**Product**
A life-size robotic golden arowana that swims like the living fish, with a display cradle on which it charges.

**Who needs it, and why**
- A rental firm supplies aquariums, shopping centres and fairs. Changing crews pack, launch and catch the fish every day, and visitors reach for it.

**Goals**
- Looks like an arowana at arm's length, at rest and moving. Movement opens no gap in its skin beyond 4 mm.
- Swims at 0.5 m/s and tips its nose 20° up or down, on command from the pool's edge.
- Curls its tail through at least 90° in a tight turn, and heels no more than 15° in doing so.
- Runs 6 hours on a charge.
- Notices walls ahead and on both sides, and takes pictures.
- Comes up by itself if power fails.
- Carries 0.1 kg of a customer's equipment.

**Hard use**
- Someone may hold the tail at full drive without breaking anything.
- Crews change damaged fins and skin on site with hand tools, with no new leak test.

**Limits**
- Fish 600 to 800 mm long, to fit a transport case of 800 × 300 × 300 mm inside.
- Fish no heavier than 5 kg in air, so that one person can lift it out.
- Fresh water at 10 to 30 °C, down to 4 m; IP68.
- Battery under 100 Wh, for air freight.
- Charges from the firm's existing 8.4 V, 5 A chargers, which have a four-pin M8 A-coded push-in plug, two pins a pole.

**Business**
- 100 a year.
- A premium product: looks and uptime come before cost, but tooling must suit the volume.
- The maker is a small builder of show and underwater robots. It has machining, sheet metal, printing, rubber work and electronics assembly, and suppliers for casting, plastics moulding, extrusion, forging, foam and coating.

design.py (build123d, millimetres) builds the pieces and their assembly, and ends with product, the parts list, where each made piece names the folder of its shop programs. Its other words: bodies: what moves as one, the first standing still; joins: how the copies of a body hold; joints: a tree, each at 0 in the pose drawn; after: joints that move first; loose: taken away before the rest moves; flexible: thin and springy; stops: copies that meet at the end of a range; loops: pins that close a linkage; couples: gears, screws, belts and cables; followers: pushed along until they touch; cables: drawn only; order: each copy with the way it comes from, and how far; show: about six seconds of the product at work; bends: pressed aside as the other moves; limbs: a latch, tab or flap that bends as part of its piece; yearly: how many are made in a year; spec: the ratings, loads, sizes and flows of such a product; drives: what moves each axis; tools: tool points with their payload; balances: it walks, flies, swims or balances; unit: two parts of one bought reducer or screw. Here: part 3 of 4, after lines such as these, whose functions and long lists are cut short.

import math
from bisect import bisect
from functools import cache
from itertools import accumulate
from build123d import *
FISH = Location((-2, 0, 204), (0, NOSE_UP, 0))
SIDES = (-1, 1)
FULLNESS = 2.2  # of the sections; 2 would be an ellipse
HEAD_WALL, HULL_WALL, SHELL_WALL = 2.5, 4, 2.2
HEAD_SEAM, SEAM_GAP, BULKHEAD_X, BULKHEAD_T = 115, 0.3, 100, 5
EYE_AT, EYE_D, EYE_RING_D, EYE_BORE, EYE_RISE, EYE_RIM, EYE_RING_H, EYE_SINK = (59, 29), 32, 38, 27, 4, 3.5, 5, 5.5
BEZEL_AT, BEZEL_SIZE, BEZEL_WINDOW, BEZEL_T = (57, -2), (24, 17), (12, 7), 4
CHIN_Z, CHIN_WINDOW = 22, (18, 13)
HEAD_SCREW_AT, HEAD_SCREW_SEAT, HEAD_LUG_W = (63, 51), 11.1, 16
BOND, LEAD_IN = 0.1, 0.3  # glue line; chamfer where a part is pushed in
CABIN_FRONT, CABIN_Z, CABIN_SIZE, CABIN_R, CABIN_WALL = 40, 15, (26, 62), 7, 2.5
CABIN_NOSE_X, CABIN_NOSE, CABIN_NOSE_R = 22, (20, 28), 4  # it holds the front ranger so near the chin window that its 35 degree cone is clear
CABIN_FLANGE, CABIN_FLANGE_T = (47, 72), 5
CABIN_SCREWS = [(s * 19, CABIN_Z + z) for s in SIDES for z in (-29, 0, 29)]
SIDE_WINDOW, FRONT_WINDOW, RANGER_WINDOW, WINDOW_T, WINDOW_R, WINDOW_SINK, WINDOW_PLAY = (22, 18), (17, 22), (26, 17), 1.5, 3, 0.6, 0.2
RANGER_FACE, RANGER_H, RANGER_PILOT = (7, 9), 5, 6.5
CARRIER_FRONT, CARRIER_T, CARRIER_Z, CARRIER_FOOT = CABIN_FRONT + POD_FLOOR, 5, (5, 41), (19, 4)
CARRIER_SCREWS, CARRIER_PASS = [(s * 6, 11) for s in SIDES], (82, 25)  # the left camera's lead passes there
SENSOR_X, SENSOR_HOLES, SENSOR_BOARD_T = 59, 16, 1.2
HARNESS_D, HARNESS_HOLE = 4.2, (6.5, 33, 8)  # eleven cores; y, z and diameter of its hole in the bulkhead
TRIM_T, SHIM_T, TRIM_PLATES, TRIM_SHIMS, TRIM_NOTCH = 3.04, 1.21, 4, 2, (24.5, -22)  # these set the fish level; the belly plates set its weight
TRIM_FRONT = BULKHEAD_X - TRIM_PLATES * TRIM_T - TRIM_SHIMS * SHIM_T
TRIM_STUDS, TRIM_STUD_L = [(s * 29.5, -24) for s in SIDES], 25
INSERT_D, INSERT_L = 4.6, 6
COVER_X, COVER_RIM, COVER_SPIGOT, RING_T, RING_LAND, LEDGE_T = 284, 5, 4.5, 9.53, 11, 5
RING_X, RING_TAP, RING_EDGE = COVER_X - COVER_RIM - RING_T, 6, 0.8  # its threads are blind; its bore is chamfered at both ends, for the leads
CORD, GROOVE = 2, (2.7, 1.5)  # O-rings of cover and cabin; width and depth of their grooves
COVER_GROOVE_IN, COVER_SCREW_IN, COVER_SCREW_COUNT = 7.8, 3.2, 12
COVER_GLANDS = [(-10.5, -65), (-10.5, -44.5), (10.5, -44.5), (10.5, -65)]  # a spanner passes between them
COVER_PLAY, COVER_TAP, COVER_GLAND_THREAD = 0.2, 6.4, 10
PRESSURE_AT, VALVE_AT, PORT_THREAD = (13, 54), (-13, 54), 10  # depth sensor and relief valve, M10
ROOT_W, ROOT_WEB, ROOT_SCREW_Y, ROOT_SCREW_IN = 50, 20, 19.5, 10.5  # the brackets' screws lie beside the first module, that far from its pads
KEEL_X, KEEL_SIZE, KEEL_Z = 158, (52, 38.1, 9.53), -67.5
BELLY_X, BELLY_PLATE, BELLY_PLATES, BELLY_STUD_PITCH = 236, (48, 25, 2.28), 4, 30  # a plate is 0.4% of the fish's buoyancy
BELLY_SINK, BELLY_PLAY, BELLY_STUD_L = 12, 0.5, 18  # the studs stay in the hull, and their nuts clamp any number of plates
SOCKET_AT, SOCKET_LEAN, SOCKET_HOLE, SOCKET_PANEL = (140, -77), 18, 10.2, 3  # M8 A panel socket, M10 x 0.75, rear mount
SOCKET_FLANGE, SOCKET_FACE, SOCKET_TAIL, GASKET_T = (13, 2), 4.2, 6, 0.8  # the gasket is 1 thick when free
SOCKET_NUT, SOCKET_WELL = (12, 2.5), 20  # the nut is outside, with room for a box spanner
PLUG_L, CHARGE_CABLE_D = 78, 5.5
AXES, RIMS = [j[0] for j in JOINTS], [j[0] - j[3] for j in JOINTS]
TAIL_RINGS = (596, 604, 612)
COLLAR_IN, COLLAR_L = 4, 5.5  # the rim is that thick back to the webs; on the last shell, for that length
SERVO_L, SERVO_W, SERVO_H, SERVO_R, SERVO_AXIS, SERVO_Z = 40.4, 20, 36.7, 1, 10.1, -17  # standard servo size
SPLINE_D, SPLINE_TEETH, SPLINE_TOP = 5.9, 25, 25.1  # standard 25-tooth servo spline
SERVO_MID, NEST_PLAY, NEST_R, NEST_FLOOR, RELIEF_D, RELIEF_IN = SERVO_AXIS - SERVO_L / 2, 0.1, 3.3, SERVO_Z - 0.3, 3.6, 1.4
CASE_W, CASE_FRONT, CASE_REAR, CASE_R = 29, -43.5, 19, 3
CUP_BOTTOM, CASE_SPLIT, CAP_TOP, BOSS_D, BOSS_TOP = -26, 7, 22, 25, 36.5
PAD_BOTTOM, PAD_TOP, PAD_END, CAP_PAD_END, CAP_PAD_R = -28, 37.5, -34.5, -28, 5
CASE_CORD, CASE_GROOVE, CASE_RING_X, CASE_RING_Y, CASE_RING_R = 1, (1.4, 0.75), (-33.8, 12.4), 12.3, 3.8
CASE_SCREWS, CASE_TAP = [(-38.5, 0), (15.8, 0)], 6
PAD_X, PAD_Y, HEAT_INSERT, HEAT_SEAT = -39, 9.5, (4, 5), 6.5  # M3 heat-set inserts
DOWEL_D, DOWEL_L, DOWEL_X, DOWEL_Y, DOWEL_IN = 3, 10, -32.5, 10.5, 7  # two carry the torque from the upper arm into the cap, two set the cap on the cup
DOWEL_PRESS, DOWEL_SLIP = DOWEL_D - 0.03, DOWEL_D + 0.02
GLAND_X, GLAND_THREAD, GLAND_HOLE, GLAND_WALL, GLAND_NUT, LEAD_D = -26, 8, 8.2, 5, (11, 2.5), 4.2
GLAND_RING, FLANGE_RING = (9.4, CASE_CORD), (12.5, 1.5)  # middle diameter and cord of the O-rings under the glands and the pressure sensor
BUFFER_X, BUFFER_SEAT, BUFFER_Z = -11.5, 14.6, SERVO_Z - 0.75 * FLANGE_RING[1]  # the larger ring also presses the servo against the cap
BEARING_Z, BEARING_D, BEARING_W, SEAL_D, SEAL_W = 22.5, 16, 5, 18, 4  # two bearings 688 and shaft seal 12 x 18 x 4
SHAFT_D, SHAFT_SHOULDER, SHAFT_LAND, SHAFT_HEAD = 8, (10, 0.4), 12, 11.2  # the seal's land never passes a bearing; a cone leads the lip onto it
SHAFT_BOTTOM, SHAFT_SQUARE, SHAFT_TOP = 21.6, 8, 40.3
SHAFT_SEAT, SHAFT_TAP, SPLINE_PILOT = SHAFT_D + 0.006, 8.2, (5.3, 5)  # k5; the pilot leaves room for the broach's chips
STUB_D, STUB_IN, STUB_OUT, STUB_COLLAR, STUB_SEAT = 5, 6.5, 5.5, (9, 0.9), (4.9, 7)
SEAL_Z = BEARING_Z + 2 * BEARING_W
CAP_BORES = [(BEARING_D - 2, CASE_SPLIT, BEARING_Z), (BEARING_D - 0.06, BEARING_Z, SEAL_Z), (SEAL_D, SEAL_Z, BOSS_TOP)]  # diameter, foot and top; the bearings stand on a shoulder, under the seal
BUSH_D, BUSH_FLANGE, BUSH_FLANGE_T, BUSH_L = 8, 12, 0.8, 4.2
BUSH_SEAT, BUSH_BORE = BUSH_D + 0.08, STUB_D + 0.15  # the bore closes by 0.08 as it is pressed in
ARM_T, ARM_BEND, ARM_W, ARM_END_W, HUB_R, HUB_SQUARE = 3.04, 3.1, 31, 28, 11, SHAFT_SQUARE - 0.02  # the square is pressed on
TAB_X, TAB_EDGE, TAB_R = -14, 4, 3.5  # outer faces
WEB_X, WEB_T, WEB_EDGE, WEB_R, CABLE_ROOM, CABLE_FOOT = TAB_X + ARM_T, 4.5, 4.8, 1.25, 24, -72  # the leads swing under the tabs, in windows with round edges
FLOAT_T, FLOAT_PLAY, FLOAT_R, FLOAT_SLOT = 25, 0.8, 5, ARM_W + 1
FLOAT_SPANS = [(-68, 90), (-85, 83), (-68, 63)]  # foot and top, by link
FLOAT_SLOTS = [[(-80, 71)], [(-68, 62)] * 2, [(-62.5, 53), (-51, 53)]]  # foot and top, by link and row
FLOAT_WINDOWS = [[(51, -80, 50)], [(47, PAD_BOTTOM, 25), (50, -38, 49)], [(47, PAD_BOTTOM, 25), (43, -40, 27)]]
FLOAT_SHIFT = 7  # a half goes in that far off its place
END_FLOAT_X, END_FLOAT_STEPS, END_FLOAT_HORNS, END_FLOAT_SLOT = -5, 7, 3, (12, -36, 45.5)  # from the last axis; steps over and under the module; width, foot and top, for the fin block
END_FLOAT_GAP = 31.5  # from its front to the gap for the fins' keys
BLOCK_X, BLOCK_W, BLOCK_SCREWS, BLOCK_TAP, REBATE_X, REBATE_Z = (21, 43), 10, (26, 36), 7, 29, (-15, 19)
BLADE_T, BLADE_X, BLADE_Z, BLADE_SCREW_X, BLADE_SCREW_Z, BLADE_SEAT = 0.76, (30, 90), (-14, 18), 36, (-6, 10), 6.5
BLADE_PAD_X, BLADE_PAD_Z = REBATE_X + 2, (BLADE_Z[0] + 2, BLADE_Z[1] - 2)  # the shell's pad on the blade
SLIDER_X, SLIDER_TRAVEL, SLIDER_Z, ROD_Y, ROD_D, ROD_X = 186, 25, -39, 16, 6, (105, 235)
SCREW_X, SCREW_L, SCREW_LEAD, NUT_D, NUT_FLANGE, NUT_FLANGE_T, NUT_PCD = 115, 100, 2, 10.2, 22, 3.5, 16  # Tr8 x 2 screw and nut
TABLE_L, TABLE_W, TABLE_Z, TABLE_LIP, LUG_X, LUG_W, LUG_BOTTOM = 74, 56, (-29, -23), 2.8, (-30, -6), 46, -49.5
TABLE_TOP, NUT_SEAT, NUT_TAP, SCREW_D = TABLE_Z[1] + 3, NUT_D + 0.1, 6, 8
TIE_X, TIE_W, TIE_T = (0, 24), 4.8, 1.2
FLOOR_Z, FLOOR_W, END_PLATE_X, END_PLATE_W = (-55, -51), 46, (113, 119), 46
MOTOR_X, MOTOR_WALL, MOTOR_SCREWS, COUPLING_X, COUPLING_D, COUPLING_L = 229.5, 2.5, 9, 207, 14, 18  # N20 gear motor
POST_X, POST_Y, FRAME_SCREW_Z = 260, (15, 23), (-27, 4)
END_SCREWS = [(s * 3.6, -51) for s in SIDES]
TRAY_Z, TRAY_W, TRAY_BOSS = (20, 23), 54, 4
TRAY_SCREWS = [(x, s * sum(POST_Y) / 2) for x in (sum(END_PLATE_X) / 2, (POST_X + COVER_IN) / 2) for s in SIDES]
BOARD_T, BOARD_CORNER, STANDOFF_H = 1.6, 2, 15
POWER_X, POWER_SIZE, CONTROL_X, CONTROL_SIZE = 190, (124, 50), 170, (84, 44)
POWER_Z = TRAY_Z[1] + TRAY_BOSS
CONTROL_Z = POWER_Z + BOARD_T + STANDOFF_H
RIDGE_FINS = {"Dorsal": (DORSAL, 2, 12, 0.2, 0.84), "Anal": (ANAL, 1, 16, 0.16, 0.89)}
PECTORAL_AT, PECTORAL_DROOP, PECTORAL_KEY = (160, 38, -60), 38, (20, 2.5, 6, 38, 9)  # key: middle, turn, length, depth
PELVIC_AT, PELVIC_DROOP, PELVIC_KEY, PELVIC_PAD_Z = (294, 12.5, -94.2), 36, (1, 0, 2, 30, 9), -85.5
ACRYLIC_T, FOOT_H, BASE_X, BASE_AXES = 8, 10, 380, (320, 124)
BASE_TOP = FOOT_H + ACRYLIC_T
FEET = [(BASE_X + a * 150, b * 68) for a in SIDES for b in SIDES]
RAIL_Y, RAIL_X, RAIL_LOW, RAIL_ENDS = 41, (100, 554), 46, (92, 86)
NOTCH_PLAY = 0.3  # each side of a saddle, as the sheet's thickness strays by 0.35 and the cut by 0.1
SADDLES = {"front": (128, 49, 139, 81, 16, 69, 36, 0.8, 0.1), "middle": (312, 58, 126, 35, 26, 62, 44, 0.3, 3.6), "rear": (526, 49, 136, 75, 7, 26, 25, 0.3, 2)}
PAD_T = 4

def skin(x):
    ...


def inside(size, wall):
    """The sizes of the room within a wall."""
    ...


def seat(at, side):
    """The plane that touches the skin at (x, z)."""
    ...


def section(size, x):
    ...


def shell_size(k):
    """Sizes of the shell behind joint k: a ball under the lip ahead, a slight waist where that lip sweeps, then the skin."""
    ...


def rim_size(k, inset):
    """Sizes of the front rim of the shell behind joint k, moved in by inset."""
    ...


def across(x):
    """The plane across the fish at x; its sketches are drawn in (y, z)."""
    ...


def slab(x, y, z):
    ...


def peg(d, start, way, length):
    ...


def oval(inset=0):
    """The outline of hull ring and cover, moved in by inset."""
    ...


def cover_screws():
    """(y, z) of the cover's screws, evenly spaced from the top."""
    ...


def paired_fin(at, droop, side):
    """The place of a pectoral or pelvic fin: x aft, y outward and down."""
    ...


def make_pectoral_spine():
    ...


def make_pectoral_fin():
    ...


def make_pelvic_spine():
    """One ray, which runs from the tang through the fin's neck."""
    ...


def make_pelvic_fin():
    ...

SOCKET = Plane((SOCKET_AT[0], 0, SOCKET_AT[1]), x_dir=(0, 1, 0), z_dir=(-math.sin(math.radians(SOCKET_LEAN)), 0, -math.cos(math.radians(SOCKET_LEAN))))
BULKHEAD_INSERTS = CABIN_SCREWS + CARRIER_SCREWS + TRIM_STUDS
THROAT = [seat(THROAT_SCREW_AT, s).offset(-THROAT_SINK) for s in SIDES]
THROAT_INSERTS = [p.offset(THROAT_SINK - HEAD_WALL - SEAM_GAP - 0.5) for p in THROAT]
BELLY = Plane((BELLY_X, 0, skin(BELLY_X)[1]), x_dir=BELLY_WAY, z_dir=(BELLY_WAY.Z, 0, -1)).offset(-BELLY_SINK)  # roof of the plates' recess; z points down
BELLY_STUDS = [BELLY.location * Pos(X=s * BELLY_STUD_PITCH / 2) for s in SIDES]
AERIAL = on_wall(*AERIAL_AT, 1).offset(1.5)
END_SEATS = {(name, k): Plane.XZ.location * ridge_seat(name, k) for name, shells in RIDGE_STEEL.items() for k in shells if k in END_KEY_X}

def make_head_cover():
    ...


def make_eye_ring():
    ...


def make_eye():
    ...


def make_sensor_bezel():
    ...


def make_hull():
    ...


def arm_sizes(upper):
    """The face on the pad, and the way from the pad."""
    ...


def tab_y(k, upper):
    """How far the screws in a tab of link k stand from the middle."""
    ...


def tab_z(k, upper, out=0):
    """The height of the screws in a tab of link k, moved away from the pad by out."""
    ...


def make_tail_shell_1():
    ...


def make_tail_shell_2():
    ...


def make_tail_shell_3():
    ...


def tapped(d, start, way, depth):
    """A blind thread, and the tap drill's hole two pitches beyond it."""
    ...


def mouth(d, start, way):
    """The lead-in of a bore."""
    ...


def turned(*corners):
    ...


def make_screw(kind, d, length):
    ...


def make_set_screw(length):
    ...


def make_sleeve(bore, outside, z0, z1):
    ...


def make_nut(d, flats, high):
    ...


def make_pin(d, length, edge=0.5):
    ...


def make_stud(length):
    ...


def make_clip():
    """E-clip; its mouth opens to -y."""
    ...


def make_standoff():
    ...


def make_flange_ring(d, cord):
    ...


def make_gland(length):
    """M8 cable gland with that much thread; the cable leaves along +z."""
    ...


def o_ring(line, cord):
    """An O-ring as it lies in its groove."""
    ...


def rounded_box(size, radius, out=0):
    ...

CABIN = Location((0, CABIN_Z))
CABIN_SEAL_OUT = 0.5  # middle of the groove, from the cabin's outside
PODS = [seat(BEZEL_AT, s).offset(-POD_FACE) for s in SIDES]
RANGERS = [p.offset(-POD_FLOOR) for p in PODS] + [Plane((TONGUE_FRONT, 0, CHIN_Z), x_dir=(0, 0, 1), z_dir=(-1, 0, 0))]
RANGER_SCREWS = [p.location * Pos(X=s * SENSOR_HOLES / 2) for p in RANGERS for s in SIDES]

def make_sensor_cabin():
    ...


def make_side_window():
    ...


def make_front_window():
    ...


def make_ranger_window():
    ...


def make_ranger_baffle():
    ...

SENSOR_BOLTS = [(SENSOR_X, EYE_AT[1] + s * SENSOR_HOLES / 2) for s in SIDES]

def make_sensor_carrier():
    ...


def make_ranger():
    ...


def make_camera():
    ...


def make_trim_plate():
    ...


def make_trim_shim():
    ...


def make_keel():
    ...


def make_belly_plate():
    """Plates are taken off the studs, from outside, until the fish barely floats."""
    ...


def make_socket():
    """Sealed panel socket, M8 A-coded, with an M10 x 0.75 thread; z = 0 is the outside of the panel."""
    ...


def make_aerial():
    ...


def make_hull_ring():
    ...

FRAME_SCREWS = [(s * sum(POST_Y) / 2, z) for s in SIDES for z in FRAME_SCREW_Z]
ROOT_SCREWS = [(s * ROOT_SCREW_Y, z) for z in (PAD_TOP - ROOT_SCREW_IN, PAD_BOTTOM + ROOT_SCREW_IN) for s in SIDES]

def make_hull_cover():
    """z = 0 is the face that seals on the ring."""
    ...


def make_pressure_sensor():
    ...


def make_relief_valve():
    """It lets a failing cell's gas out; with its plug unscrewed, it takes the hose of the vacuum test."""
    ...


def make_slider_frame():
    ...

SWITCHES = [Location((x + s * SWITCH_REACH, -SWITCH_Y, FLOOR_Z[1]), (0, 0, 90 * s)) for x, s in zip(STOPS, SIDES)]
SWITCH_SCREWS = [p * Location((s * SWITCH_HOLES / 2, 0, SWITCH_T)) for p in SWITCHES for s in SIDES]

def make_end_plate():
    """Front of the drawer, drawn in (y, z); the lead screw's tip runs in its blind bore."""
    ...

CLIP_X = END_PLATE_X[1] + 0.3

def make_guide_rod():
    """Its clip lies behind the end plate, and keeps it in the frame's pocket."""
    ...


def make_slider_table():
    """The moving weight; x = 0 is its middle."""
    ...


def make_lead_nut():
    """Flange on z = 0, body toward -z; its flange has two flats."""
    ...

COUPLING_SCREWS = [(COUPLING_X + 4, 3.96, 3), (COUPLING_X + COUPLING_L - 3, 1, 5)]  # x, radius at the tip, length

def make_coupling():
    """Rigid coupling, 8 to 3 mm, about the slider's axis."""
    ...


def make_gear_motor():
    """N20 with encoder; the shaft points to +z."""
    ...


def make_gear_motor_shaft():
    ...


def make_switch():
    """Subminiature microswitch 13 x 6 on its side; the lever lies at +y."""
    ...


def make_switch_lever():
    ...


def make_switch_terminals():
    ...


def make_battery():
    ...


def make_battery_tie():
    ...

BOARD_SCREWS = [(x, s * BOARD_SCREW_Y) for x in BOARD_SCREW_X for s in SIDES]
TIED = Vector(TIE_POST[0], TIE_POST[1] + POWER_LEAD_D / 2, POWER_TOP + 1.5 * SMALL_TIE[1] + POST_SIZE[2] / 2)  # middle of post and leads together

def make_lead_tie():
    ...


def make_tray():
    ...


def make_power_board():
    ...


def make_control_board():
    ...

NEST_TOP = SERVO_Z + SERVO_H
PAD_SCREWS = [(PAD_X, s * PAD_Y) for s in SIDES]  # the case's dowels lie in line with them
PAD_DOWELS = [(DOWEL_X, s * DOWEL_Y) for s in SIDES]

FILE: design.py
RELIEFS = [(SERVO_MID + a * (SERVO_L / 2 - RELIEF_IN), b * (SERVO_W / 2 - RELIEF_IN)) for a in SIDES for b in SIDES]  # drilled for the servo's corners


def nest():
    """The servo's pocket in plan."""
    return Location((SERVO_MID, 0)) * rounded_box((SERVO_L + 2 * NEST_PLAY, SERVO_W + 2 * NEST_PLAY), NEST_R)


def seal_line(out=0):
    """The middle of the case's O-ring groove, moved out by that much."""
    return Location((sum(CASE_RING_X) / 2, 0)) * rounded_box((CASE_RING_X[1] - CASE_RING_X[0], 2 * CASE_RING_Y), CASE_RING_R, out)


def nut_well():
    """Keeps the gland's nut from turning."""
    return Location((GLAND_X, 0)) * rounded_box((GLAND_NUT[0] + 0.2, 15), 4.1)


def case_outline(end=CASE_REAR):
    """Cup and cap in plan; their rear is round about the axis."""
    corner = math.sqrt(CASE_REAR ** 2 - CASE_W ** 2 / 4)
    with BuildSketch() as outline:
        with BuildLine():
            Polyline((corner, CASE_W / 2), (CASE_FRONT, CASE_W / 2), (CASE_FRONT, -CASE_W / 2), (corner, -CASE_W / 2))
            ThreePointArc((corner, -CASE_W / 2), (CASE_REAR, 0), (corner, CASE_W / 2))
        make_face()
        fillet(outline.vertices(), CASE_R)
        with Locations((end, 0)):
            Rectangle(80, 80, align=(Align.MAX, Align.CENTER), mode=Mode.INTERSECT)
    return outline.sketch.face()


def cap_pad():
    """The cap's pad in plan; the next ball sweeps past its round corners."""
    with BuildSketch() as pad:
        add(case_outline(CAP_PAD_END))
        fillet(pad.vertices().group_by(Axis.X)[-1], CAP_PAD_R)
    return pad.sketch.face()


def dowel_seat(d, start, way, depth):
    """A reamed hole with a lead-in, and the drill's hole beyond it."""
    return peg(d, start, way, depth + 0.5) + peg(DOWEL_D - 0.2, start, way, depth + 1.5) + mouth(d, start, way)


def make_servo_cup():
    up, down = (0, 0, 1), (0, 0, -1)
    with BuildPart() as cup:
        extrude(Pos(Z=CUP_BOTTOM) * case_outline(), amount=CASE_SPLIT - CUP_BOTTOM, dir=up)
        extrude(Pos(Z=PAD_BOTTOM) * case_outline(PAD_END), amount=CUP_BOTTOM - PAD_BOTTOM, dir=up)
        extrude(Pos(Z=CASE_SPLIT) * nest(), amount=CASE_SPLIT - NEST_FLOOR, dir=down, mode=Mode.SUBTRACT)
        chamfer(cup.faces().sort_by(Axis.Z)[-1].inner_wires()[0].edges(), LEAD_IN)
        extrude(Pos(Z=CUP_BOTTOM + GLAND_WALL) * nut_well(), amount=CASE_SPLIT - CUP_BOTTOM, dir=up, mode=Mode.SUBTRACT)
        extrude(Pos(Z=CASE_SPLIT) * (seal_line(CASE_GROOVE[0] / 2) - seal_line(-CASE_GROOVE[0] / 2)), amount=CASE_GROOVE[1], dir=down, mode=Mode.SUBTRACT)
        add([peg(RELIEF_D, (*p, NEST_FLOOR), up, CASE_SPLIT - NEST_FLOOR) for p in RELIEFS] + [peg(BUFFER_SEAT, (BUFFER_X, 0, BUFFER_Z), up, 2)], mode=Mode.SUBTRACT)
        add([tapped(2.5, (*p, CASE_SPLIT), down, CASE_TAP) for p in CASE_SCREWS] + [peg(HEAT_INSERT[0], (*p, PAD_BOTTOM), up, HEAT_SEAT) for p in PAD_SCREWS]
            + [peg(GLAND_HOLE, (GLAND_X, 0, CUP_BOTTOM), up, GLAND_WALL), peg(STUB_SEAT[0], (0, 0, CUP_BOTTOM), up, STUB_SEAT[1]), mouth(STUB_SEAT[0], (0, 0, CUP_BOTTOM), up)], mode=Mode.SUBTRACT)
        add([dowel_seat(DOWEL_PRESS, (*p, CASE_SPLIT), down, DOWEL_IN) for p in PAD_SCREWS], mode=Mode.SUBTRACT)
    return cup.part


def make_servo_cap():
    up, down = (0, 0, 1), (0, 0, -1)
    with BuildPart() as cap:
        extrude(Pos(Z=CASE_SPLIT) * case_outline(), amount=CAP_TOP - CASE_SPLIT, dir=up)
        extrude(Pos(Z=CAP_TOP) * cap_pad(), amount=PAD_TOP - CAP_TOP, dir=up)
        add(peg(BOSS_D, (0, 0, CAP_TOP), up, BOSS_TOP - CAP_TOP))
        extrude(Pos(Z=CASE_SPLIT) * nest(), amount=NEST_TOP - CASE_SPLIT, dir=up, mode=Mode.SUBTRACT)
        chamfer(cap.faces().sort_by(Axis.Z)[0].inner_wires()[0].edges(), LEAD_IN)
        add([peg(RELIEF_D, (*p, CASE_SPLIT), up, NEST_TOP - CASE_SPLIT) for p in RELIEFS], mode=Mode.SUBTRACT)
        add([peg(d, (0, 0, foot), up, top - foot) for d, foot, top in CAP_BORES] + [mouth(d, (0, 0, top), down) for d, _, top in CAP_BORES[1:]], mode=Mode.SUBTRACT)
        add([dowel_seat(DOWEL_PRESS, (*p, PAD_TOP), down, DOWEL_IN) for p in PAD_DOWELS]
            + [dowel_seat(DOWEL_SLIP, (*p, CASE_SPLIT), up, DOWEL_L - DOWEL_IN) for p in PAD_SCREWS], mode=Mode.SUBTRACT)
        add([peg(2.7, (*p, CASE_SPLIT), up, CAP_TOP - CASE_SPLIT) for p in CASE_SCREWS] + [peg(5, (*CASE_SCREWS[0], CAP_TOP), up, PAD_TOP - CAP_TOP)]
            + [peg(HEAT_INSERT[0], (*p, PAD_TOP), down, HEAT_SEAT) for p in PAD_SCREWS], mode=Mode.SUBTRACT)
    return cap.part


def spline_corners(play=0):
    return [((r := SPLINE_D / 2 + play - 0.3 * (k % 2)) * math.cos(a := math.pi * k / SPLINE_TEETH), r * math.sin(a)) for k in range(2 * SPLINE_TEETH)]


def make_servo():
    top = SERVO_Z + SERVO_H
    with BuildPart() as servo:
        extrude(Pos(SERVO_MID, 0, SERVO_Z) * rounded_box((SERVO_L, SERVO_W), SERVO_R), amount=SERVO_H, dir=(0, 0, 1))
        add(peg(13, (0, 0, top), (0, 0, 1), 1.6))
        add(peg(SPLINE_D + 0.1, (0, 0, top - 4), (0, 0, 1), 6), mode=Mode.SUBTRACT)
    return servo.part


def make_servo_output():
    with BuildPart() as output:
        add(peg(SPLINE_D, (0, 0, SERVO_Z + SERVO_H - 3.95), (0, 0, 1), 5.5))
        with BuildSketch(Plane.XY.offset(SPLINE_TOP)):
            Polygon(*spline_corners(-0.01), align=None)
        extrude(amount=-4)
    return output.part


def make_output_shaft():
    """The bearings are pressed on from the spline's end; the seal comes last, over the square."""
    r, land, head, shoulder, land_z = SHAFT_SEAT / 2, SHAFT_LAND / 2, SHAFT_HEAD / 2, SHAFT_SHOULDER[0] / 2, SEAL_Z + SHAFT_SHOULDER[1]
    with BuildPart() as shaft:
        add(turned((0, SHAFT_BOTTOM), (r - LEAD_IN, SHAFT_BOTTOM), (r, SHAFT_BOTTOM + LEAD_IN), (r, SEAL_Z), (shoulder, SEAL_Z), (shoulder, land_z), (land, land_z),
                   (land, BOSS_TOP), (head, PAD_TOP), (head, SHAFT_TOP - LEAD_IN), (head - LEAD_IN, SHAFT_TOP), (0, SHAFT_TOP)))
        with BuildSketch(Plane.XY.offset(PAD_TOP)):
            Circle(land)
            Rectangle(SHAFT_SQUARE, SHAFT_SQUARE, mode=Mode.SUBTRACT)
        extrude(amount=SHAFT_TOP - PAD_TOP, mode=Mode.SUBTRACT)
        with BuildSketch(Plane.XY.offset(SHAFT_BOTTOM)):
            Polygon(*spline_corners(0.01), align=None)
        extrude(amount=SPLINE_TOP - SHAFT_BOTTOM, mode=Mode.SUBTRACT)
        add([peg(SPLINE_PILOT[0], (0, 0, SHAFT_BOTTOM), (0, 0, 1), SPLINE_PILOT[1]), tapped(3, (0, 0, SHAFT_TOP), (0, 0, -1), SHAFT_TAP)], mode=Mode.SUBTRACT)
    return shaft.part


def make_shaft_seal():
    """Its open side faces the water, which presses the lip on; its back lies on the bearing's outer ring."""
    out, r = SEAL_D / 2 + 0.08, SHAFT_LAND / 2
    return turned((out - 2, 0), (out, 0), (out, SEAL_W), (out - 1.2, SEAL_W), (out - 1.2, 1.2), (r + 1.4, 1.2), (r + 0.9, SEAL_W - 0.8), (r - 0.1, SEAL_W - 1.5), (r + 0.4, 0.3))


def make_stub():
    """z = 0 lies on the cup; the shank above it is knurled, and the bush below the collar keeps it from walking out."""
    r, collar, thick = STUB_D / 2, STUB_COLLAR[0] / 2, STUB_COLLAR[1]
    return turned((0, -STUB_OUT), (r - LEAD_IN, -STUB_OUT), (r, LEAD_IN - STUB_OUT), (r, -thick), (collar, -thick), (collar, 0), (r, 0),
                  (r, STUB_IN - LEAD_IN), (r - LEAD_IN, STUB_IN), (0, STUB_IN))


def make_pivot_bush():
    """z = 0 is the face of the flange that lies on the arm."""
    r, bore, foot, top = BUSH_SEAT / 2, BUSH_BORE / 2, BUSH_FLANGE_T - BUSH_L, BUSH_FLANGE_T
    return turned((bore, foot), (r - LEAD_IN, foot), (r, foot + LEAD_IN), (r, 0), (BUSH_FLANGE / 2, 0), (BUSH_FLANGE / 2, top), (bore + LEAD_IN, top), (bore, top - LEAD_IN))


def arm_hub(upper):
    """The hole at an arm's axis: a square for the output shaft, or the seat of the bush."""
    with BuildSketch() as hub:
        if upper:
            Rectangle(HUB_SQUARE, HUB_SQUARE)
        else:
            Circle(BUSH_D / 2)
    return hub.sketch


def arm_width(k, upper):
    return 2 * (tab_y(k, upper) + TAB_EDGE)


def pad_end(upper):
    return CAP_PAD_END if upper else PAD_END


def arm_dowels(k, upper):
    return [(AXES[k + 1] - AXES[k] + x, y) for x, y in PAD_DOWELS if upper]


def arm_plan(k, upper, start):
    """An arm of link k in plan, from x = start, without its dowel holes."""
    pitch, half = AXES[k + 1] - AXES[k], arm_width(k, upper) / 2
    end, window = pitch + pad_end(upper), (HUB_R - 1, pitch + PAD_X - 2)
    with BuildSketch() as plan:
        edge = [(start, half), (-6, half), *[(0, ARM_W / 2)] * (half > ARM_W / 2), (end, ARM_END_W / 2)]  # a wide arm narrows ahead of the next skirt's flaps
        Polygon(*[(x, -y) for x, y in edge], *edge[::-1], align=None)
        fillet(plan.vertices().group_by(Axis.X)[-1], 3)
        with Locations(*[(pitch + x, y) for x, y in PAD_SCREWS]):
            Circle(1.7, mode=Mode.SUBTRACT)
        with Locations((sum(window) / 2, 0)):
            RectangleRounded(window[1] - window[0], 12, 4, mode=Mode.SUBTRACT)
        add(arm_hub(upper), mode=Mode.SUBTRACT)
    return plan.sketch


def bend(x, z, upper):
    """An arm's quarter turn about (x, z), seen from the side; it runs from the level part forward to the upright one."""
    with BuildSketch(Plane.XZ) as turn:
        with Locations((x, z)):
            Circle(ARM_BEND + ARM_T)
            Circle(ARM_BEND, mode=Mode.SUBTRACT)
            Rectangle(20, 20, align=(Align.MAX, Align.MAX if upper else Align.MIN), mode=Mode.INTERSECT)
    return turn.sketch


def arm(k, upper):
    t, r, width = ARM_T, ARM_BEND, arm_width(k, upper)
    z, way = arm_sizes(upper)
    flat_x, flat_z, tab_end = TAB_X + t + r, z + way * (t + r), tab_z(k, upper, TAB_EDGE)
    with BuildPart() as part:
        extrude(Pos(Z=z) * arm_plan(k, upper, flat_x), amount=t, dir=(0, 0, way))
        extrude(bend(flat_x, flat_z, upper), amount=width / 2, both=True)
        with BuildSketch(across(TAB_X)) as tab:
            with Locations((0, (flat_z + tab_end) / 2)):
                Rectangle(width, abs(tab_end - flat_z))
            fillet(tab.vertices().group_by(Axis.Y)[-1 if upper else 0], TAB_R)
            with Locations(*[(s * tab_y(k, upper), tab_z(k, upper)) for s in SIDES]):
                Circle(1.5, mode=Mode.SUBTRACT)  # M3
        extrude(amount=t)
        if upper:
            add([peg(DOWEL_SLIP, (*p, z), (0, 0, 1), t) for p in arm_dowels(k, upper)], mode=Mode.SUBTRACT)
    return part.part


def make_upper_arm_1():
    return arm(0, True)


def make_upper_arm_2():
    return arm(1, True)


def make_upper_arm_3():
    return arm(2, True)


def make_lower_arm_1():
    return arm(0, False)


def make_lower_arm_2():
    return arm(1, False)


def make_lower_arm_3():
    return arm(2, False)


def tail_arm(upper):
    z, way = arm_sizes(upper)
    with BuildPart() as part:
        with BuildSketch(Plane.XY.offset(z)):
            with BuildLine():
                end, half = BLOCK_SCREWS[-1], BLOCK_W / 2
                ThreePointArc((0, HUB_R), (-HUB_R, 0), (0, -HUB_R))
                Polyline((0, -HUB_R), (BLOCK_X[0], -half), (end, -half))
                ThreePointArc((end, -half), (end + half, 0), (end, half))
                Polyline((end, half), (BLOCK_X[0], half), (0, HUB_R))
            make_face()
            with Locations(*[(x, 0) for x in BLOCK_SCREWS]):
                Circle(1.7, mode=Mode.SUBTRACT)
            add(arm_hub(upper), mode=Mode.SUBTRACT)
        extrude(amount=way * ARM_T)
    return part.part


def make_upper_tail_arm():
    return tail_arm(True)


def make_lower_tail_arm():
    return tail_arm(False)


def blade_rebate():
    """The blade's seat in (x, z); it runs out aft."""
    return Location((REBATE_X + 15, sum(REBATE_Z) / 2)) * rounded_box((30, REBATE_Z[1] - REBATE_Z[0]), 3.5)


def make_fin_block():
    with BuildPart() as block:
        add(slab(BLOCK_X, (-BLOCK_W / 2, BLOCK_W / 2), (PAD_BOTTOM, PAD_TOP)))
        extrude(Plane.XZ.offset(BLADE_T / 2) * blade_rebate(), amount=BLOCK_W, dir=(0, 1, 0), mode=Mode.SUBTRACT)
        add([tapped(3, (x, 0, z), (0, 0, way), BLOCK_TAP) for x in BLOCK_SCREWS for z, way in ((PAD_TOP, -1), (PAD_BOTTOM, 1))]
            + [peg(3, (BLADE_SCREW_X, 0, z), (0, -1, 0), BLOCK_W) for z in BLADE_SCREW_Z], mode=Mode.SUBTRACT)
    return block.part


def root_web(upper):
    """The upright part of a root bracket, drawn in (y, z) from the end of its bend."""
    z, way = arm_sizes(upper)
    top, neck, foot = z - way * ARM_BEND, z - way * (ARM_BEND + ARM_T), z - way * ROOT_WEB
    half = [(ARM_END_W / 2, top), (ARM_END_W / 2, neck), (ROOT_W / 2, neck), (ROOT_W / 2, foot)]
    with BuildSketch() as web:
        with BuildLine():
            Polyline(*half, *[(-y, z) for y, z in half[::-1]], close=True)
        make_face()
        fillet([v for v in web.vertices() if abs(v.Y - top) > 0.01], 2)
        with Locations(*ROOT_SCREWS[2 * (not upper):][:2]):
            Circle(2.25, mode=Mode.SUBTRACT)
    return web.sketch


def root_bracket(upper):
    """One of the two angles that hold the first module to the hull cover; each finds its own height on its screws. Drawn about the first axis."""
    z, way = arm_sizes(upper)
    x = COVER_X - AXES[0]
    flat_x = x + ARM_T + ARM_BEND
    with BuildPart() as bracket:
        add(slab((flat_x, pad_end(upper)), (-ARM_END_W / 2, ARM_END_W / 2), sorted((z, z + way * ARM_T))))
        extrude(bend(flat_x, z - way * ARM_BEND, not upper), amount=ARM_END_W / 2, both=True)
        extrude(across(x) * root_web(upper), amount=ARM_T, dir=(1, 0, 0))
        add([peg(d, (*p, z), (0, 0, way), ARM_T) for d, places in ((3.4, PAD_SCREWS), (DOWEL_SLIP, PAD_DOWELS * upper)) for p in places], mode=Mode.SUBTRACT)
    return bracket.part


def make_root_bracket():
    return root_bracket(True)


def make_lower_root_bracket():
    return root_bracket(False)


def float_x(k, row=0):
    return AXES[k] + WEB_X + WEB_T + row * FLOAT_T


def float_section(k, x0, x1, *mouth):
    """The largest section that lies free in a shell from x0 to x1, drawn in (y, z)."""
    rooms = [*mouth, *(inside(shell_size(k), SHELL_WALL + FLOAT_PLAY)(x) for x in (x0, (x0 + x1) / 2, x1))]
    size = (min(r[0] for r in rooms), max(r[1] for r in rooms), min(r[2] for r in rooms))
    return across(0).to_local_coords(Face(section(lambda x: size, 0)))

def foam_float(k, row):
    """An arch of foam behind a shell's webs; its slot passes the skeleton and the driver. Where the shell narrows aft, it goes in as two halves."""
    (foot, top), (slot_foot, slot_top), (wide, low, high) = FLOAT_SPANS[k], FLOAT_SLOTS[k][row], FLOAT_WINDOWS[k][row]
    with BuildPart() as arch:
        with BuildSketch() as outline:
            add(float_section(k, float_x(k, row), float_x(k, row + 1)))
            with Locations((FLOAT_SHIFT / 2 + 0.5 if k else -60, foot)):
                Rectangle(120, top - foot, align=Align.MIN, mode=Mode.INTERSECT)
            with Locations((0, slot_top)):
                RectangleRounded(FLOAT_SLOT, slot_top - slot_foot, FLOAT_R, align=(Align.CENTER, Align.MAX), mode=Mode.SUBTRACT)
            with Locations((0, high)):
                RectangleRounded(wide, high - low, FLOAT_R, align=(Align.CENTER, Align.MAX), mode=Mode.SUBTRACT)
        extrude(amount=FLOAT_T, dir=(0, 0, 1))
    return arch.part


def make_float_1():
    return foam_float(0, 0)


def make_float_2():
    return foam_float(1, 0)


def make_rear_float_2():
    return foam_float(1, 1)


def make_float_3():
    return foam_float(2, 0)


def make_rear_float_3():
    return foam_float(2, 1)


END_FLOAT_L = TAIL_RINGS[0] - SHELL_WALL - AXES[3] - END_FLOAT_X
END_FLOAT_STEP, END_FLOAT_NOTCH = END_FLOAT_L / END_FLOAT_STEPS, BLADE_PAD_X - FLOAT_PLAY - END_FLOAT_X


def end_float_step(n):
    """It also passes the ball's mouth."""
    return float_section(3, AXES[3], AXES[3] + END_FLOAT_X + (n + 1) * END_FLOAT_STEP, rim_size(3, COLLAR_IN + FLOAT_PLAY / 2))


def end_float_slot():
    wide, low, high = END_FLOAT_SLOT
    return Location((0, (low + high) / 2)) * rounded_box((wide, high - low), wide / 2 - 0.5)


def end_float_gap():
    """Room for the pads of the fins' keys."""
    wide, (top, bottom) = END_FLOAT_SLOT[0], (END_SEATS[name, 3].position.Z for name in RIDGE_FINS)
    return Location((0, (top + bottom) / 2)) * rounded_box((wide, top - bottom + wide), wide / 2 - 0.5)


def end_float_notch():
    """Room for the shell's pad; it runs out on the right."""
    return Location((17, sum(BLADE_PAD_Z) / 2)) * rounded_box((34, BLADE_PAD_Z[1] - BLADE_PAD_Z[0]), FLOAT_R, FLOAT_PLAY)


def make_float_4():
    """It fills the last shell round module and fin block in steps, and is bonded to the end wall."""
    with BuildPart() as plug:
        for n in range(END_FLOAT_STEPS):
            extrude(Pos(Z=n * END_FLOAT_STEP) * end_float_step(n), amount=END_FLOAT_STEP, dir=(0, 0, 1))
        extrude(end_float_slot(), amount=END_FLOAT_L, dir=(0, 0, 1), mode=Mode.SUBTRACT)
        extrude(Pos(Z=END_FLOAT_GAP) * end_float_gap(), amount=END_FLOAT_L, dir=(0, 0, 1), mode=Mode.SUBTRACT)
        extrude(Pos(Z=END_FLOAT_NOTCH) * end_float_notch(), amount=END_FLOAT_L, dir=(0, 0, 1), mode=Mode.SUBTRACT)
        add(slab((-30, 30), END_FLOAT_SLOT[1:], (0, END_FLOAT_HORNS * END_FLOAT_STEP)), mode=Mode.SUBTRACT)
    return plug.part


# ================================================================ cradle; rails and saddles are drawn in their own planes
def belly(x, y):
    """Height above the table of the fish's underside at (x, y)."""
    z = 100
    for _ in range(4):
        own_x = (FISH.inverse() * Location((x, y, z))).position.X
        w, low, high = skin(own_x)
        z = (FISH * Location((own_x, y, (low + high) / 2 - (high - low) / 2 * (1 - (abs(y) / w) ** FULLNESS) ** (1 / FULLNESS)))).position.Z
    return z


def cradle_arc(name, room):
    """Three points of a saddle's seat, from the slot outward, that far off the skin."""
    x, _, _, _, slot, _, seat_w, *_ = SADDLES[name]
    low = lambda y: min(belly(x, y), belly(x + ACRYLIC_T, y))
    off = lambda y: Vector(y, low(y)) + Vector(low(y + 0.1) - low(y - 0.1), -0.2).normalized() * room
    return [off(y) for y in (slot - room / 2, (slot + 2 * seat_w) / 3, seat_w)]


def make_base():
    with BuildPart() as base:
        with BuildSketch():
            Ellipse(*BASE_AXES)
        extrude(amount=ACRYLIC_T)
        with Locations(*[(x - BASE_X, y, ACRYLIC_T) for x, y in FEET]):
            Hole(2)  # M4
    return base.part


def make_rail():
    (x0, x1), (front, rear) = RAIL_X, RAIL_ENDS
    with BuildPart() as rail:
        with BuildSketch() as outline:
            with BuildLine():
                Polyline((x0 + 48, 72), (x0 + 46, front), (x0 + 10, front), (x0, BASE_TOP), (x1, BASE_TOP), (x1, rear), (x1 - 47, rear), (x1 - 50, 70))
                ThreePointArc((x1 - 50, 70), ((x0 + x1) / 2, RAIL_LOW), (x0 + 48, 72))
            make_face()
            fillet(outline.vertices().filter_by_position(Axis.Y, 60, 100), 4)
            for x, _, _, notch, *_ in SADDLES.values():
                with Locations((x - NOTCH_PLAY, notch)):
                    Rectangle(ACRYLIC_T + 2 * NOTCH_PLAY, 30, align=Align.MIN, mode=Mode.SUBTRACT)
        extrude(amount=ACRYLIC_T)
    return rail.part


def saddle(name):
    """A cross plate that sits in the rails' notches; its slot clears plug or fins."""
    _, half, top, notch, _, slot_foot, _, lean, room = SADDLES[name]
    a, b, c = cradle_arc(name, room)
    inner, horn = RAIL_Y - BOND, Vector(c.X + (top - c.Y) * lean, top)
    with BuildPart() as plate:
        with BuildSketch() as outline:
            with BuildLine():
                Polyline(a, (a.X, slot_foot), (0, slot_foot), (0, BASE_TOP), (inner, BASE_TOP), (inner, notch), (half, notch), (half, top), horn, c)
                ThreePointArc(a, b, c)
            make_face()
            mirror(about=Plane.YZ)
            fillet([v for v in outline.vertices() if abs(v.Y - top) < 0.01 and abs(v.X) > half - 0.01], 7)
            fillet([v for v in outline.vertices() if abs(v.Y - slot_foot) < 0.01 and abs(abs(v.X) - a.X) < 0.01], 4)
        extrude(amount=ACRYLIC_T)
    return plate.part


def make_front_saddle():
    return saddle("front")


def make_middle_saddle():
    return saddle("middle")


def make_rear_saddle():
    return saddle("rear")


def make_saddle_pad():
    """Rubber strip on the middle saddle's seat and horn."""
    _, half, top, *_, lean, room = SADDLES["middle"]
    (a, b, c), (d, e, f) = cradle_arc("middle", room), cradle_arc("middle", room - PAD_T)
    horn = Vector(c.X + (top - c.Y) * lean, top)
    with BuildPart() as pad:
        with BuildSketch():
            with BuildLine():
                ThreePointArc(a, b, c)
                Polyline(c, horn, (half - 3, top), (half - 3, top + PAD_T), (horn.X - PAD_T + 1.5, top + PAD_T), f)
                ThreePointArc(f, e, d)
                Line(d, a)
            make_face()
        extrude(amount=ACRYLIC_T)
    return pad.part


def make_foot():
    with BuildPart() as foot:
        with Locations((0, 0, -FOOT_H / 2)):
            Cone(8.5, 10, FOOT_H)
        fillet(foot.edges().group_by(Axis.Z)[0], 1)
        add([peg(4.3, (0, 0, 0), (0, 0, -1), FOOT_H), peg(9, (0, 0, -2.8), (0, 0, -1), FOOT_H)], mode=Mode.SUBTRACT)
    return foot.part


def make_charging_plug():
    """From the socket's face along +z: soft nose that grips in the socket, body and strain relief."""
    with BuildPart() as plug:
        with BuildSketch(Plane.XZ):
            ribs = [(r - 0.04 * (z - 64), z + dz) for z in range(64, PLUG_L - 2, 3) for r, dz in ((4.6, 0), (4.6, 1.8), (4.1, 1.8), (4.1, 3))]
            Polygon((0, -6), (3.6, -6), (4.04, -5.5), (4.04, 0), (6, 0), (7, 1), (7, 10), (5.3, 12), (6.8, 30), (7, 36), (6.4, 37), (4.6, 37), (4.6, 38), (5.5, 38),
                    (5.8, 54), (4.8, 62), *ribs, (4.1, PLUG_L - 2), (4.1, PLUG_L), (0, PLUG_L), align=None)
        revolve(axis=Axis.Z)
        with Locations((0, 7, 8.5)):  # the thumb finds the keyway by this lug
            Box(3, 3, 3)
    return plug.part


# ================================================================ places
UP, DOWN, AFT, FORE, LEFT, RIGHT = (0, 0, 1), (0, 0, -1), (1, 0, 0), (-1, 0, 0), (0, -1, 0), (0, 1, 0)


def at(*p):
    """A point of the fish, as it lies on the cradle."""
    return list((FISH * Location(Vector(*p))).position)


def way(*d):
    return list(Vector(at(*d)) - FISH.position)


def facing(p, d, x_dir=None):
    """The place in the fish of a part at p whose +z points along d."""
    return FISH * Plane(p, x_dir=x_dir, z_dir=d).location


MODULES = [FISH * Pos(X=x) for x in AXES]
MID_PLANE = FISH * Plane.XZ.location
TABLE = FISH * Pos(X=SLIDER_X)
FLANK = CARRIER_T / 2 + SENSOR_BOARD_T
NUT_X = SLIDER_X + LUG_X[0]
MOTOR = facing((MOTOR_X, 0, SLIDER_Z), FORE, LEFT)
PORTS = [facing((COVER_X, *p), AFT) for p in (PRESSURE_AT, VALVE_AT)]
PECTORALS = [FISH * paired_fin(PECTORAL_AT, PECTORAL_DROOP, s) for s in SIDES]
PELVICS = [FISH * paired_fin(PELVIC_AT, PELVIC_DROOP, s) for s in SIDES]
BEARINGS = [m * Pos(Z=BEARING_Z + n * BEARING_W) for m in MODULES for n in (1, 0)]
PADS = [m * Location((*p, z), (turn, 0, 0)) for m in MODULES for z, turn in ((PAD_TOP, 0), (PAD_BOTTOM, 180)) for p in PAD_SCREWS]
BLOCK_ENDS = [MODULES[3] * Location((x, 0, z), (turn, 0, 0)) for z, turn in ((PAD_TOP, 0), (PAD_BOTTOM, 180)) for x in BLOCK_SCREWS]
WEBS = [facing((AXES[k] + WEB_X + WEB_T, s * tab_y(k, upper), tab_z(k, upper)), AFT) for k in range(3) for upper in (True, False) for s in SIDES]
BLADE_SCREWS = [facing((AXES[3] + BLADE_SCREW_X, BLADE_SEAT, z), RIGHT) for z in BLADE_SCREW_Z]


def float_halves(k, row):
    """The left half is the right one turned round."""
    return [facing((float_x(k, row + 1), 0, 0), FORE, LEFT), facing((float_x(k, row), 0, 0), AFT, RIGHT)]


if __name__ == "__main__":
    rail, pad, foot, eye, eye_ring, bezel = make_rail(), make_saddle_pad(), make_foot(), make_eye(), make_eye_ring(), make_sensor_bezel()
    pectoral, pelvic, side_window, ranger, camera = make_pectoral_fin(), make_pelvic_fin(), make_side_window(), make_ranger(), make_camera()
    trim_plate, trim_shim, belly_plate, pectoral_spine = make_trim_plate(), make_trim_shim(), make_belly_plate(), make_pectoral_spine()
    cup, cap, servo, output, shaft, seal, bush = make_servo_cup(), make_servo_cap(), make_servo(), make_servo_output(), make_output_shaft(), make_shaft_seal(), make_pivot_bush()
    stub, gland, cover_gland, gland_nut, tie = make_stub(), make_gland(GLAND_THREAD), make_gland(COVER_GLAND_THREAD), make_nut(8, *GLAND_NUT), make_battery_tie()
    switch, lever, terminals = make_switch(), make_switch_lever(), make_switch_terminals()
    insert, heat_insert, standoff = make_sleeve(3, INSERT_D, -INSERT_L, 0), make_sleeve(3, HEAT_INSERT[0], -HEAT_INSERT[1], 0), make_standoff()
    washer, large_washer, nut, small_nut = make_sleeve(3.2, 7, 0, 0.5), make_sleeve(3.2, 12, 0, 0.8), make_nut(2, 4, 1.6), make_nut(1.6, 3.2, 1.3)
    second_float, second_rear_float, third_float, third_rear_float = make_float_2(), make_rear_float_2(), make_float_3(), make_rear_float_3()
    gland_ring, flange_ring, dowel, clip = make_flange_ring(*GLAND_RING), make_flange_ring(*FLANGE_RING), make_pin(DOWEL_D, DOWEL_L, 0.3), make_clip()
    inner_ring, outer_ring = make_sleeve(SHAFT_D, 10.6, 0, BEARING_W), make_sleeve(10.7, BEARING_D, 0, BEARING_W)
    pelvic_spine, ranger_window, baffle = make_pelvic_spine(), make_ranger_window(), make_ranger_baffle()
    belly_stud, trim_stud, stud_nut = make_stud(BELLY_STUD_L), make_stud(TRIM_STUD_L), make_nut(3, 5.5, 2.4)
    rod, case_seal = make_guide_rod(), o_ring(seal_line().outer_wire(), CASE_CORD)
    assembly = Compound(children=[
        Pos(BASE_X, 0, FOOT_H) * make_base(),  # Base-1
        *[Plane.XZ.offset(y).location * rail for y in (RAIL_Y, -RAIL_Y - ACRYLIC_T)],  # Rail
        across(SADDLES["front"][0]).location * make_front_saddle(),  # Front saddle-1
        across(SADDLES["middle"][0]).location * make_middle_saddle(),  # Middle saddle-1
        across(SADDLES["rear"][0]).location * make_rear_saddle(),  # Rear saddle-1
        *[Location((SADDLES["middle"][0] + k * ACRYLIC_T, 0, 0), (0, 0, 180 * k)) * across(0).location * pad for k in (0, 1)],  # Saddle pad
        *[Pos(x, y, FOOT_H) * foot for x, y in FEET],  # Foot
        *[Location((x, y, FOOT_H - 2.8), (180, 0, 0)) * make_screw("pan", 4, 10) for x, y in FEET],  # Foot screw
        FISH * SOCKET.offset(SOCKET_FACE).location * make_charging_plug(),  # Charging plug-1

        FISH * make_head_cover(),  # Head cover-1
        *[FISH * seat(EYE_AT, s).offset(-EYE_SINK).location * eye_ring for s in SIDES],  # Eye ring
        *[FISH * seat(EYE_AT, s).offset(EYE_RING_H - EYE_RIM - EYE_SINK).location * eye for s in SIDES],  # Eye
        *[FISH * seat(BEZEL_AT, s).offset(-BEZEL_T).location * bezel for s in SIDES],  # Sensor bezel
        *[facing((HEAD_SCREW_AT[0], s * HEAD_SCREW_SEAT, HEAD_SCREW_AT[1]), (0, s, 0)) * make_screw("button", 3, 8) for s in SIDES],  # Head screw
        *[FISH * p.location * make_screw("button", 3, 8) for p in THROAT],  # Throat screw
        FISH * make_hull(),  # Hull-1
        *[FISH * p.location * insert for p in THROAT_INSERTS],  # Throat insert
        *[FISH * p * insert for p in BELLY_STUDS],  # Belly insert
        *[FISH * BELLY.offset(k * BELLY_PLATE[2]).location * belly_plate for k in range(BELLY_PLATES)],  # Belly plate
        *[FISH * p * Pos(Z=BELLY_STUD_L - INSERT_L) * belly_stud for p in BELLY_STUDS],  # Belly stud
        *[FISH * p * Pos(Z=BELLY_PLATES * BELLY_PLATE[2]) * stud_nut for p in BELLY_STUDS],  # Belly nut
        FISH * AERIAL.location * make_aerial(),  # Aerial-1
        *[facing((BULKHEAD_X, *p), FORE) * insert for p in BULKHEAD_INSERTS],  # Bulkhead insert
        facing((BULKHEAD_X, *HARNESS_HOLE[:2]), AFT) * make_sleeve(HARNESS_D, HARNESS_HOLE[2] + 0.7, 0, BULKHEAD_T),  # Harness seal-1
        FISH * Pos(KEEL_X, 0, KEEL_Z) * make_keel(),  # Keel-1
        FISH * SOCKET.location * make_socket(),  # Charging socket-1
        FISH * SOCKET.offset(-SOCKET_PANEL - GASKET_T / 2).location * make_sleeve(10, SOCKET_FLANGE[0], -0.5, 0.5),  # Socket gasket-1
        FISH * SOCKET.location * make_nut(10, *SOCKET_NUT),  # Socket nut-1
        FISH * across(RING_X).location * make_hull_ring(),  # Hull ring-1
        *[p * pectoral for p in PECTORALS],  # Pectoral fin
        *[p * pectoral_spine for p in PECTORALS],  # Pectoral spine
        *[p * pelvic for p in PELVICS],  # Pelvic fin
        *[p * pelvic_spine for p in PELVICS],  # Pelvic spine
        *[FISH * across(BULKHEAD_X - k * TRIM_T).location * trim_plate for k in range(1, TRIM_PLATES + 1)],  # Trim plate
        *[FISH * across(TRIM_FRONT + k * SHIM_T).location * trim_shim for k in range(TRIM_SHIMS)],  # Trim shim
        *[facing((TRIM_FRONT, *p), FORE) * washer for p in TRIM_STUDS],  # Trim washer
        *[facing((BULKHEAD_X + INSERT_L - TRIM_STUD_L, *p), FORE) * trim_stud for p in TRIM_STUDS],  # Trim stud
        *[facing((TRIM_FRONT - 0.5, *p), FORE) * stud_nut for p in TRIM_STUDS],  # Trim nut

        FISH * make_sensor_cabin(),  # Sensor cabin-1
        *[facing((HEAD_SCREW_AT[0], s * HEAD_LUG_W / 2, HEAD_SCREW_AT[1]), (0, s, 0)) * insert for s in SIDES],  # Cabin insert
        *[facing((SENSOR_X, s * (CABIN_SIZE[0] / 2 - WINDOW_SINK), EYE_AT[1]), (0, s, 0), AFT) * side_window for s in SIDES],  # Side window
        *[FISH * p.offset(-WINDOW_SINK).location * ranger_window for p in PODS],  # Ranger window
        facing((CABIN_NOSE_X + WINDOW_SINK, 0, CHIN_Z), FORE, LEFT) * make_front_window(),  # Front window-1
        FISH * across(BULKHEAD_X - GROOVE[1] / 2).location * CABIN * o_ring(rounded_box(CABIN_SIZE, CABIN_R, CABIN_SEAL_OUT).outer_wire(), CORD),  # Cabin O-ring-1
        *[facing((BULKHEAD_X - CABIN_FLANGE_T, *p), FORE) * make_screw("button", 3, 10) for p in CABIN_SCREWS],  # Cabin screw
        FISH * make_sensor_carrier(),  # Sensor carrier-1
        *[facing((BULKHEAD_X - CARRIER_FOOT[1], *p), FORE) * make_screw("cap", 3, 8) for p in CARRIER_SCREWS],  # Carrier screw
        *[FISH * p.location * ranger for p in RANGERS],  # Infrared ranger
        *[FISH * p.offset(RANGER_H).location * baffle for p in RANGERS],  # Ranger baffle
        *[facing((SENSOR_X, s * CARRIER_T / 2, EYE_AT[1]), (0, s, 0), UP) * camera for s in SIDES],  # Camera
        *[facing((x, -FLANK, z), LEFT) * make_screw("pan", 2, 10) for x, z in SENSOR_BOLTS],  # Sensor screw
        *[facing((x, FLANK, z), RIGHT) * nut for x, z in SENSOR_BOLTS],  # Sensor nut
        *[FISH * p * Pos(Z=SENSOR_BOARD_T) * make_screw("pan", 2.2, 6.5) for p in RANGER_SCREWS],  # Ranger screw

        FISH * across(RING_X + RING_T).location * make_hull_cover(),  # Hull cover-1
        FISH * across(RING_X + RING_T + GROOVE[1] / 2).location * o_ring(oval(COVER_GROOVE_IN), CORD),  # Hull O-ring-1
        *[facing((COVER_X, *p), AFT) * make_screw("cap", 3, 10) for p in cover_screws()],  # Cover screw
        *[facing((COVER_X, *p), AFT) * cover_gland for p in COVER_GLANDS],  # Cover gland
        PORTS[0] * make_pressure_sensor(),  # Pressure sensor-1
        PORTS[0] * flange_ring,  # Sensor O-ring-1
        PORTS[1] * make_relief_valve(),  # Relief valve-1
        PORTS[1] * flange_ring,  # Valve O-ring-1
        *[facing((COVER_X, *p), AFT) * gland_ring for p in COVER_GLANDS],  # Cover gland O-ring
        MODULES[0] * make_root_bracket(),  # Root bracket-1
        MODULES[0] * make_lower_root_bracket(),  # Lower root bracket-1
        *[facing((COVER_X + ARM_T, *p), AFT) * make_screw("button", 4, 8) for p in ROOT_SCREWS],  # Root screw
        FISH * make_slider_frame(),  # Slider frame-1
        *[facing((POST_X, *p), FORE) * make_screw("cap", 3, 20) for p in FRAME_SCREWS],  # Frame screw
        MOTOR * make_gear_motor(),  # Slider motor-1
        MOTOR * make_gear_motor_shaft(),  # Slider motor shaft-1
        *[facing((MOTOR_X - MOTOR_WALL, s * MOTOR_SCREWS / 2, SLIDER_Z), FORE) * make_screw("pan", 1.6, 4) for s in SIDES],  # Motor screw
        FISH * Pos(Z=SLIDER_Z) * make_coupling(),  # Coupling-1
        facing((COUPLING_SCREWS[0][0], -sum(COUPLING_SCREWS[0][1:]), SLIDER_Z), LEFT) * make_set_screw(3),  # Short set screw-1
        facing((COUPLING_SCREWS[1][0], -sum(COUPLING_SCREWS[1][1:]), SLIDER_Z), LEFT) * make_set_screw(5),  # Long set screw-1
        facing((SCREW_X, 0, SLIDER_Z), AFT) * make_pin(SCREW_D - 0.08, SCREW_L),  # Lead screw-1
        facing((NUT_X, 0, SLIDER_Z), FORE, LEFT) * make_lead_nut(),  # Lead nut-1
        *[facing((NUT_X - NUT_FLANGE_T, s * NUT_PCD / 2, SLIDER_Z), FORE) * make_screw("button", 3, 8) for s in SIDES],  # Nut screw
        TABLE * make_slider_table(),  # Slider table-1
        TABLE * Pos(Z=TABLE_Z[1]) * make_battery(),  # Battery-1
        *[TABLE * across(x).location * tie for x in TIE_X],  # Battery tie
        *[facing((ROD_X[0], s * ROD_Y, SLIDER_Z), AFT) * rod for s in SIDES],  # Guide rod
        *[facing((CLIP_X, s * ROD_Y, SLIDER_Z), AFT, RIGHT) * clip for s in SIDES],  # Rod clip
        *[FISH * p * switch for p in SWITCHES],  # End switch
        *[FISH * p * lever for p in SWITCHES],  # End switch lever
        *[FISH * p * terminals for p in SWITCHES],  # End switch terminals
        *[FISH * p * make_screw("pan", 1.6, 12) for p in SWITCH_SCREWS],  # Switch screw
        *[facing((p.position.X, p.position.Y, FLOOR_Z[0]), DOWN) * small_nut for p in SWITCH_SCREWS],  # Switch nut
        FISH * across(END_PLATE_X[0]).location * make_end_plate(),  # End plate-1
        *[facing((END_PLATE_X[0], *p), FORE) * make_screw("pan", 2.9, 13) for p in END_SCREWS],  # End plate screw
        FISH * make_tray(),  # Tray-1
        facing(TIED, AFT, RIGHT) * make_lead_tie(),  # Lead tie-1
        *[FISH * Pos(*p, TRAY_Z[1]) * make_screw("pan", 2.9, 9.5) for p in TRAY_SCREWS],  # Tray screw
        *[FISH * Pos(*p, POWER_Z) * heat_insert for p in BOARD_SCREWS],  # Tray insert
        FISH * Pos(POWER_X, 0, POWER_Z) * make_power_board(),  # Power board-1
        *[FISH * Pos(*p, POWER_Z + BOARD_T) * standoff for p in BOARD_SCREWS[:4]],  # Standoff
        FISH * Pos(CONTROL_X, 0, CONTROL_Z) * make_control_board(),  # Control board-1
        *[FISH * Pos(*p, (CONTROL_Z if k < 4 else POWER_Z) + BOARD_T) * make_screw("button", 3, 6) for k, p in enumerate(BOARD_SCREWS)],  # Board screw

        *[m * cup for m in MODULES],  # Servo cup
        *[m * cap for m in MODULES],  # Servo cap
        MODULES[0] * servo,  # Root servo-1
        MODULES[0] * output,  # Root servo output-1
        *[m * servo for m in MODULES[1:]],  # Servo
        *[m * output for m in MODULES[1:]],  # Servo output
        *[m * shaft for m in MODULES],  # Output shaft
        *[p * inner_ring for p in BEARINGS],  # Bearing inner ring
        *[p * outer_ring for p in BEARINGS],  # Bearing outer ring
        *[m * Pos(Z=SEAL_Z) * seal for m in MODULES],  # Shaft seal
        *[m * Pos(Z=CASE_SPLIT - CASE_GROOVE[1] / 2) * case_seal for m in MODULES],  # Case O-ring
        *[m * Pos(*p, CAP_TOP) * make_screw("cap", 2.5, 20) for m in MODULES for p in CASE_SCREWS],  # Case screw
        *[m * Location((GLAND_X, 0, CUP_BOTTOM), (180, 0, 0)) * gland for m in MODULES],  # Case gland
        *[m * Location((GLAND_X, 0, CUP_BOTTOM), (180, 0, 0)) * gland_ring for m in MODULES],  # Case gland O-ring
        *[m * Location((GLAND_X, 0, CUP_BOTTOM + GLAND_WALL), (0, 0, 90)) * gland_nut for m in MODULES],  # Gland nut
        *[m * Pos(BUFFER_X, 0, BUFFER_Z) * flange_ring for m in MODULES],  # Servo buffer
        *[p * heat_insert for p in PADS],  # Pad insert
        *[m * Pos(*p, PAD_TOP - DOWEL_IN) * dowel for m in MODULES for p in PAD_DOWELS],  # Pad dowel
        *[m * Pos(*p, CASE_SPLIT - DOWEL_IN) * dowel for m in MODULES for p in PAD_SCREWS],  # Case dowel
        *[m * Pos(Z=CUP_BOTTOM) * stub for m in MODULES],  # Stub
        *[m * Pos(Z=PAD_BOTTOM) * bush for m in MODULES],  # Pivot bush
        MODULES[0] * make_upper_arm_1(),  # First upper arm-1
        MODULES[0] * make_lower_arm_1(),  # First lower arm-1
        MODULES[1] * make_upper_arm_2(),  # Second upper arm-1
        MODULES[1] * make_lower_arm_2(),  # Second lower arm-1
        MODULES[2] * make_upper_arm_3(),  # Third upper arm-1
        MODULES[2] * make_lower_arm_3(),  # Third lower arm-1
        MODULES[3] * make_upper_tail_arm(),  # Upper tail arm-1
        MODULES[3] * make_lower_tail_arm(),  # Lower tail arm-1
        *[m * Pos(Z=PAD_TOP + ARM_T) * large_washer for m in MODULES],  # Shaft washer
        *[m * Pos(Z=PAD_TOP + ARM_T + 0.8) * make_screw("button", 3, 8) for m in MODULES],  # Shaft screw
        *[p * Pos(Z=ARM_T) * make_screw("button", 3, 8) for p in PADS + BLOCK_ENDS],  # Arm screw
        *[p * washer for p in WEBS],  # Shell washer
        *[p * Pos(Z=0.5) * make_screw("button", 3, 8) for p in WEBS],  # Shell screw
        FISH * make_tail_shell_1(),  # First tail shell-1
        FISH * make_tail_shell_2(),  # Second tail shell-1
        FISH * make_tail_shell_3(),  # Third tail shell-1
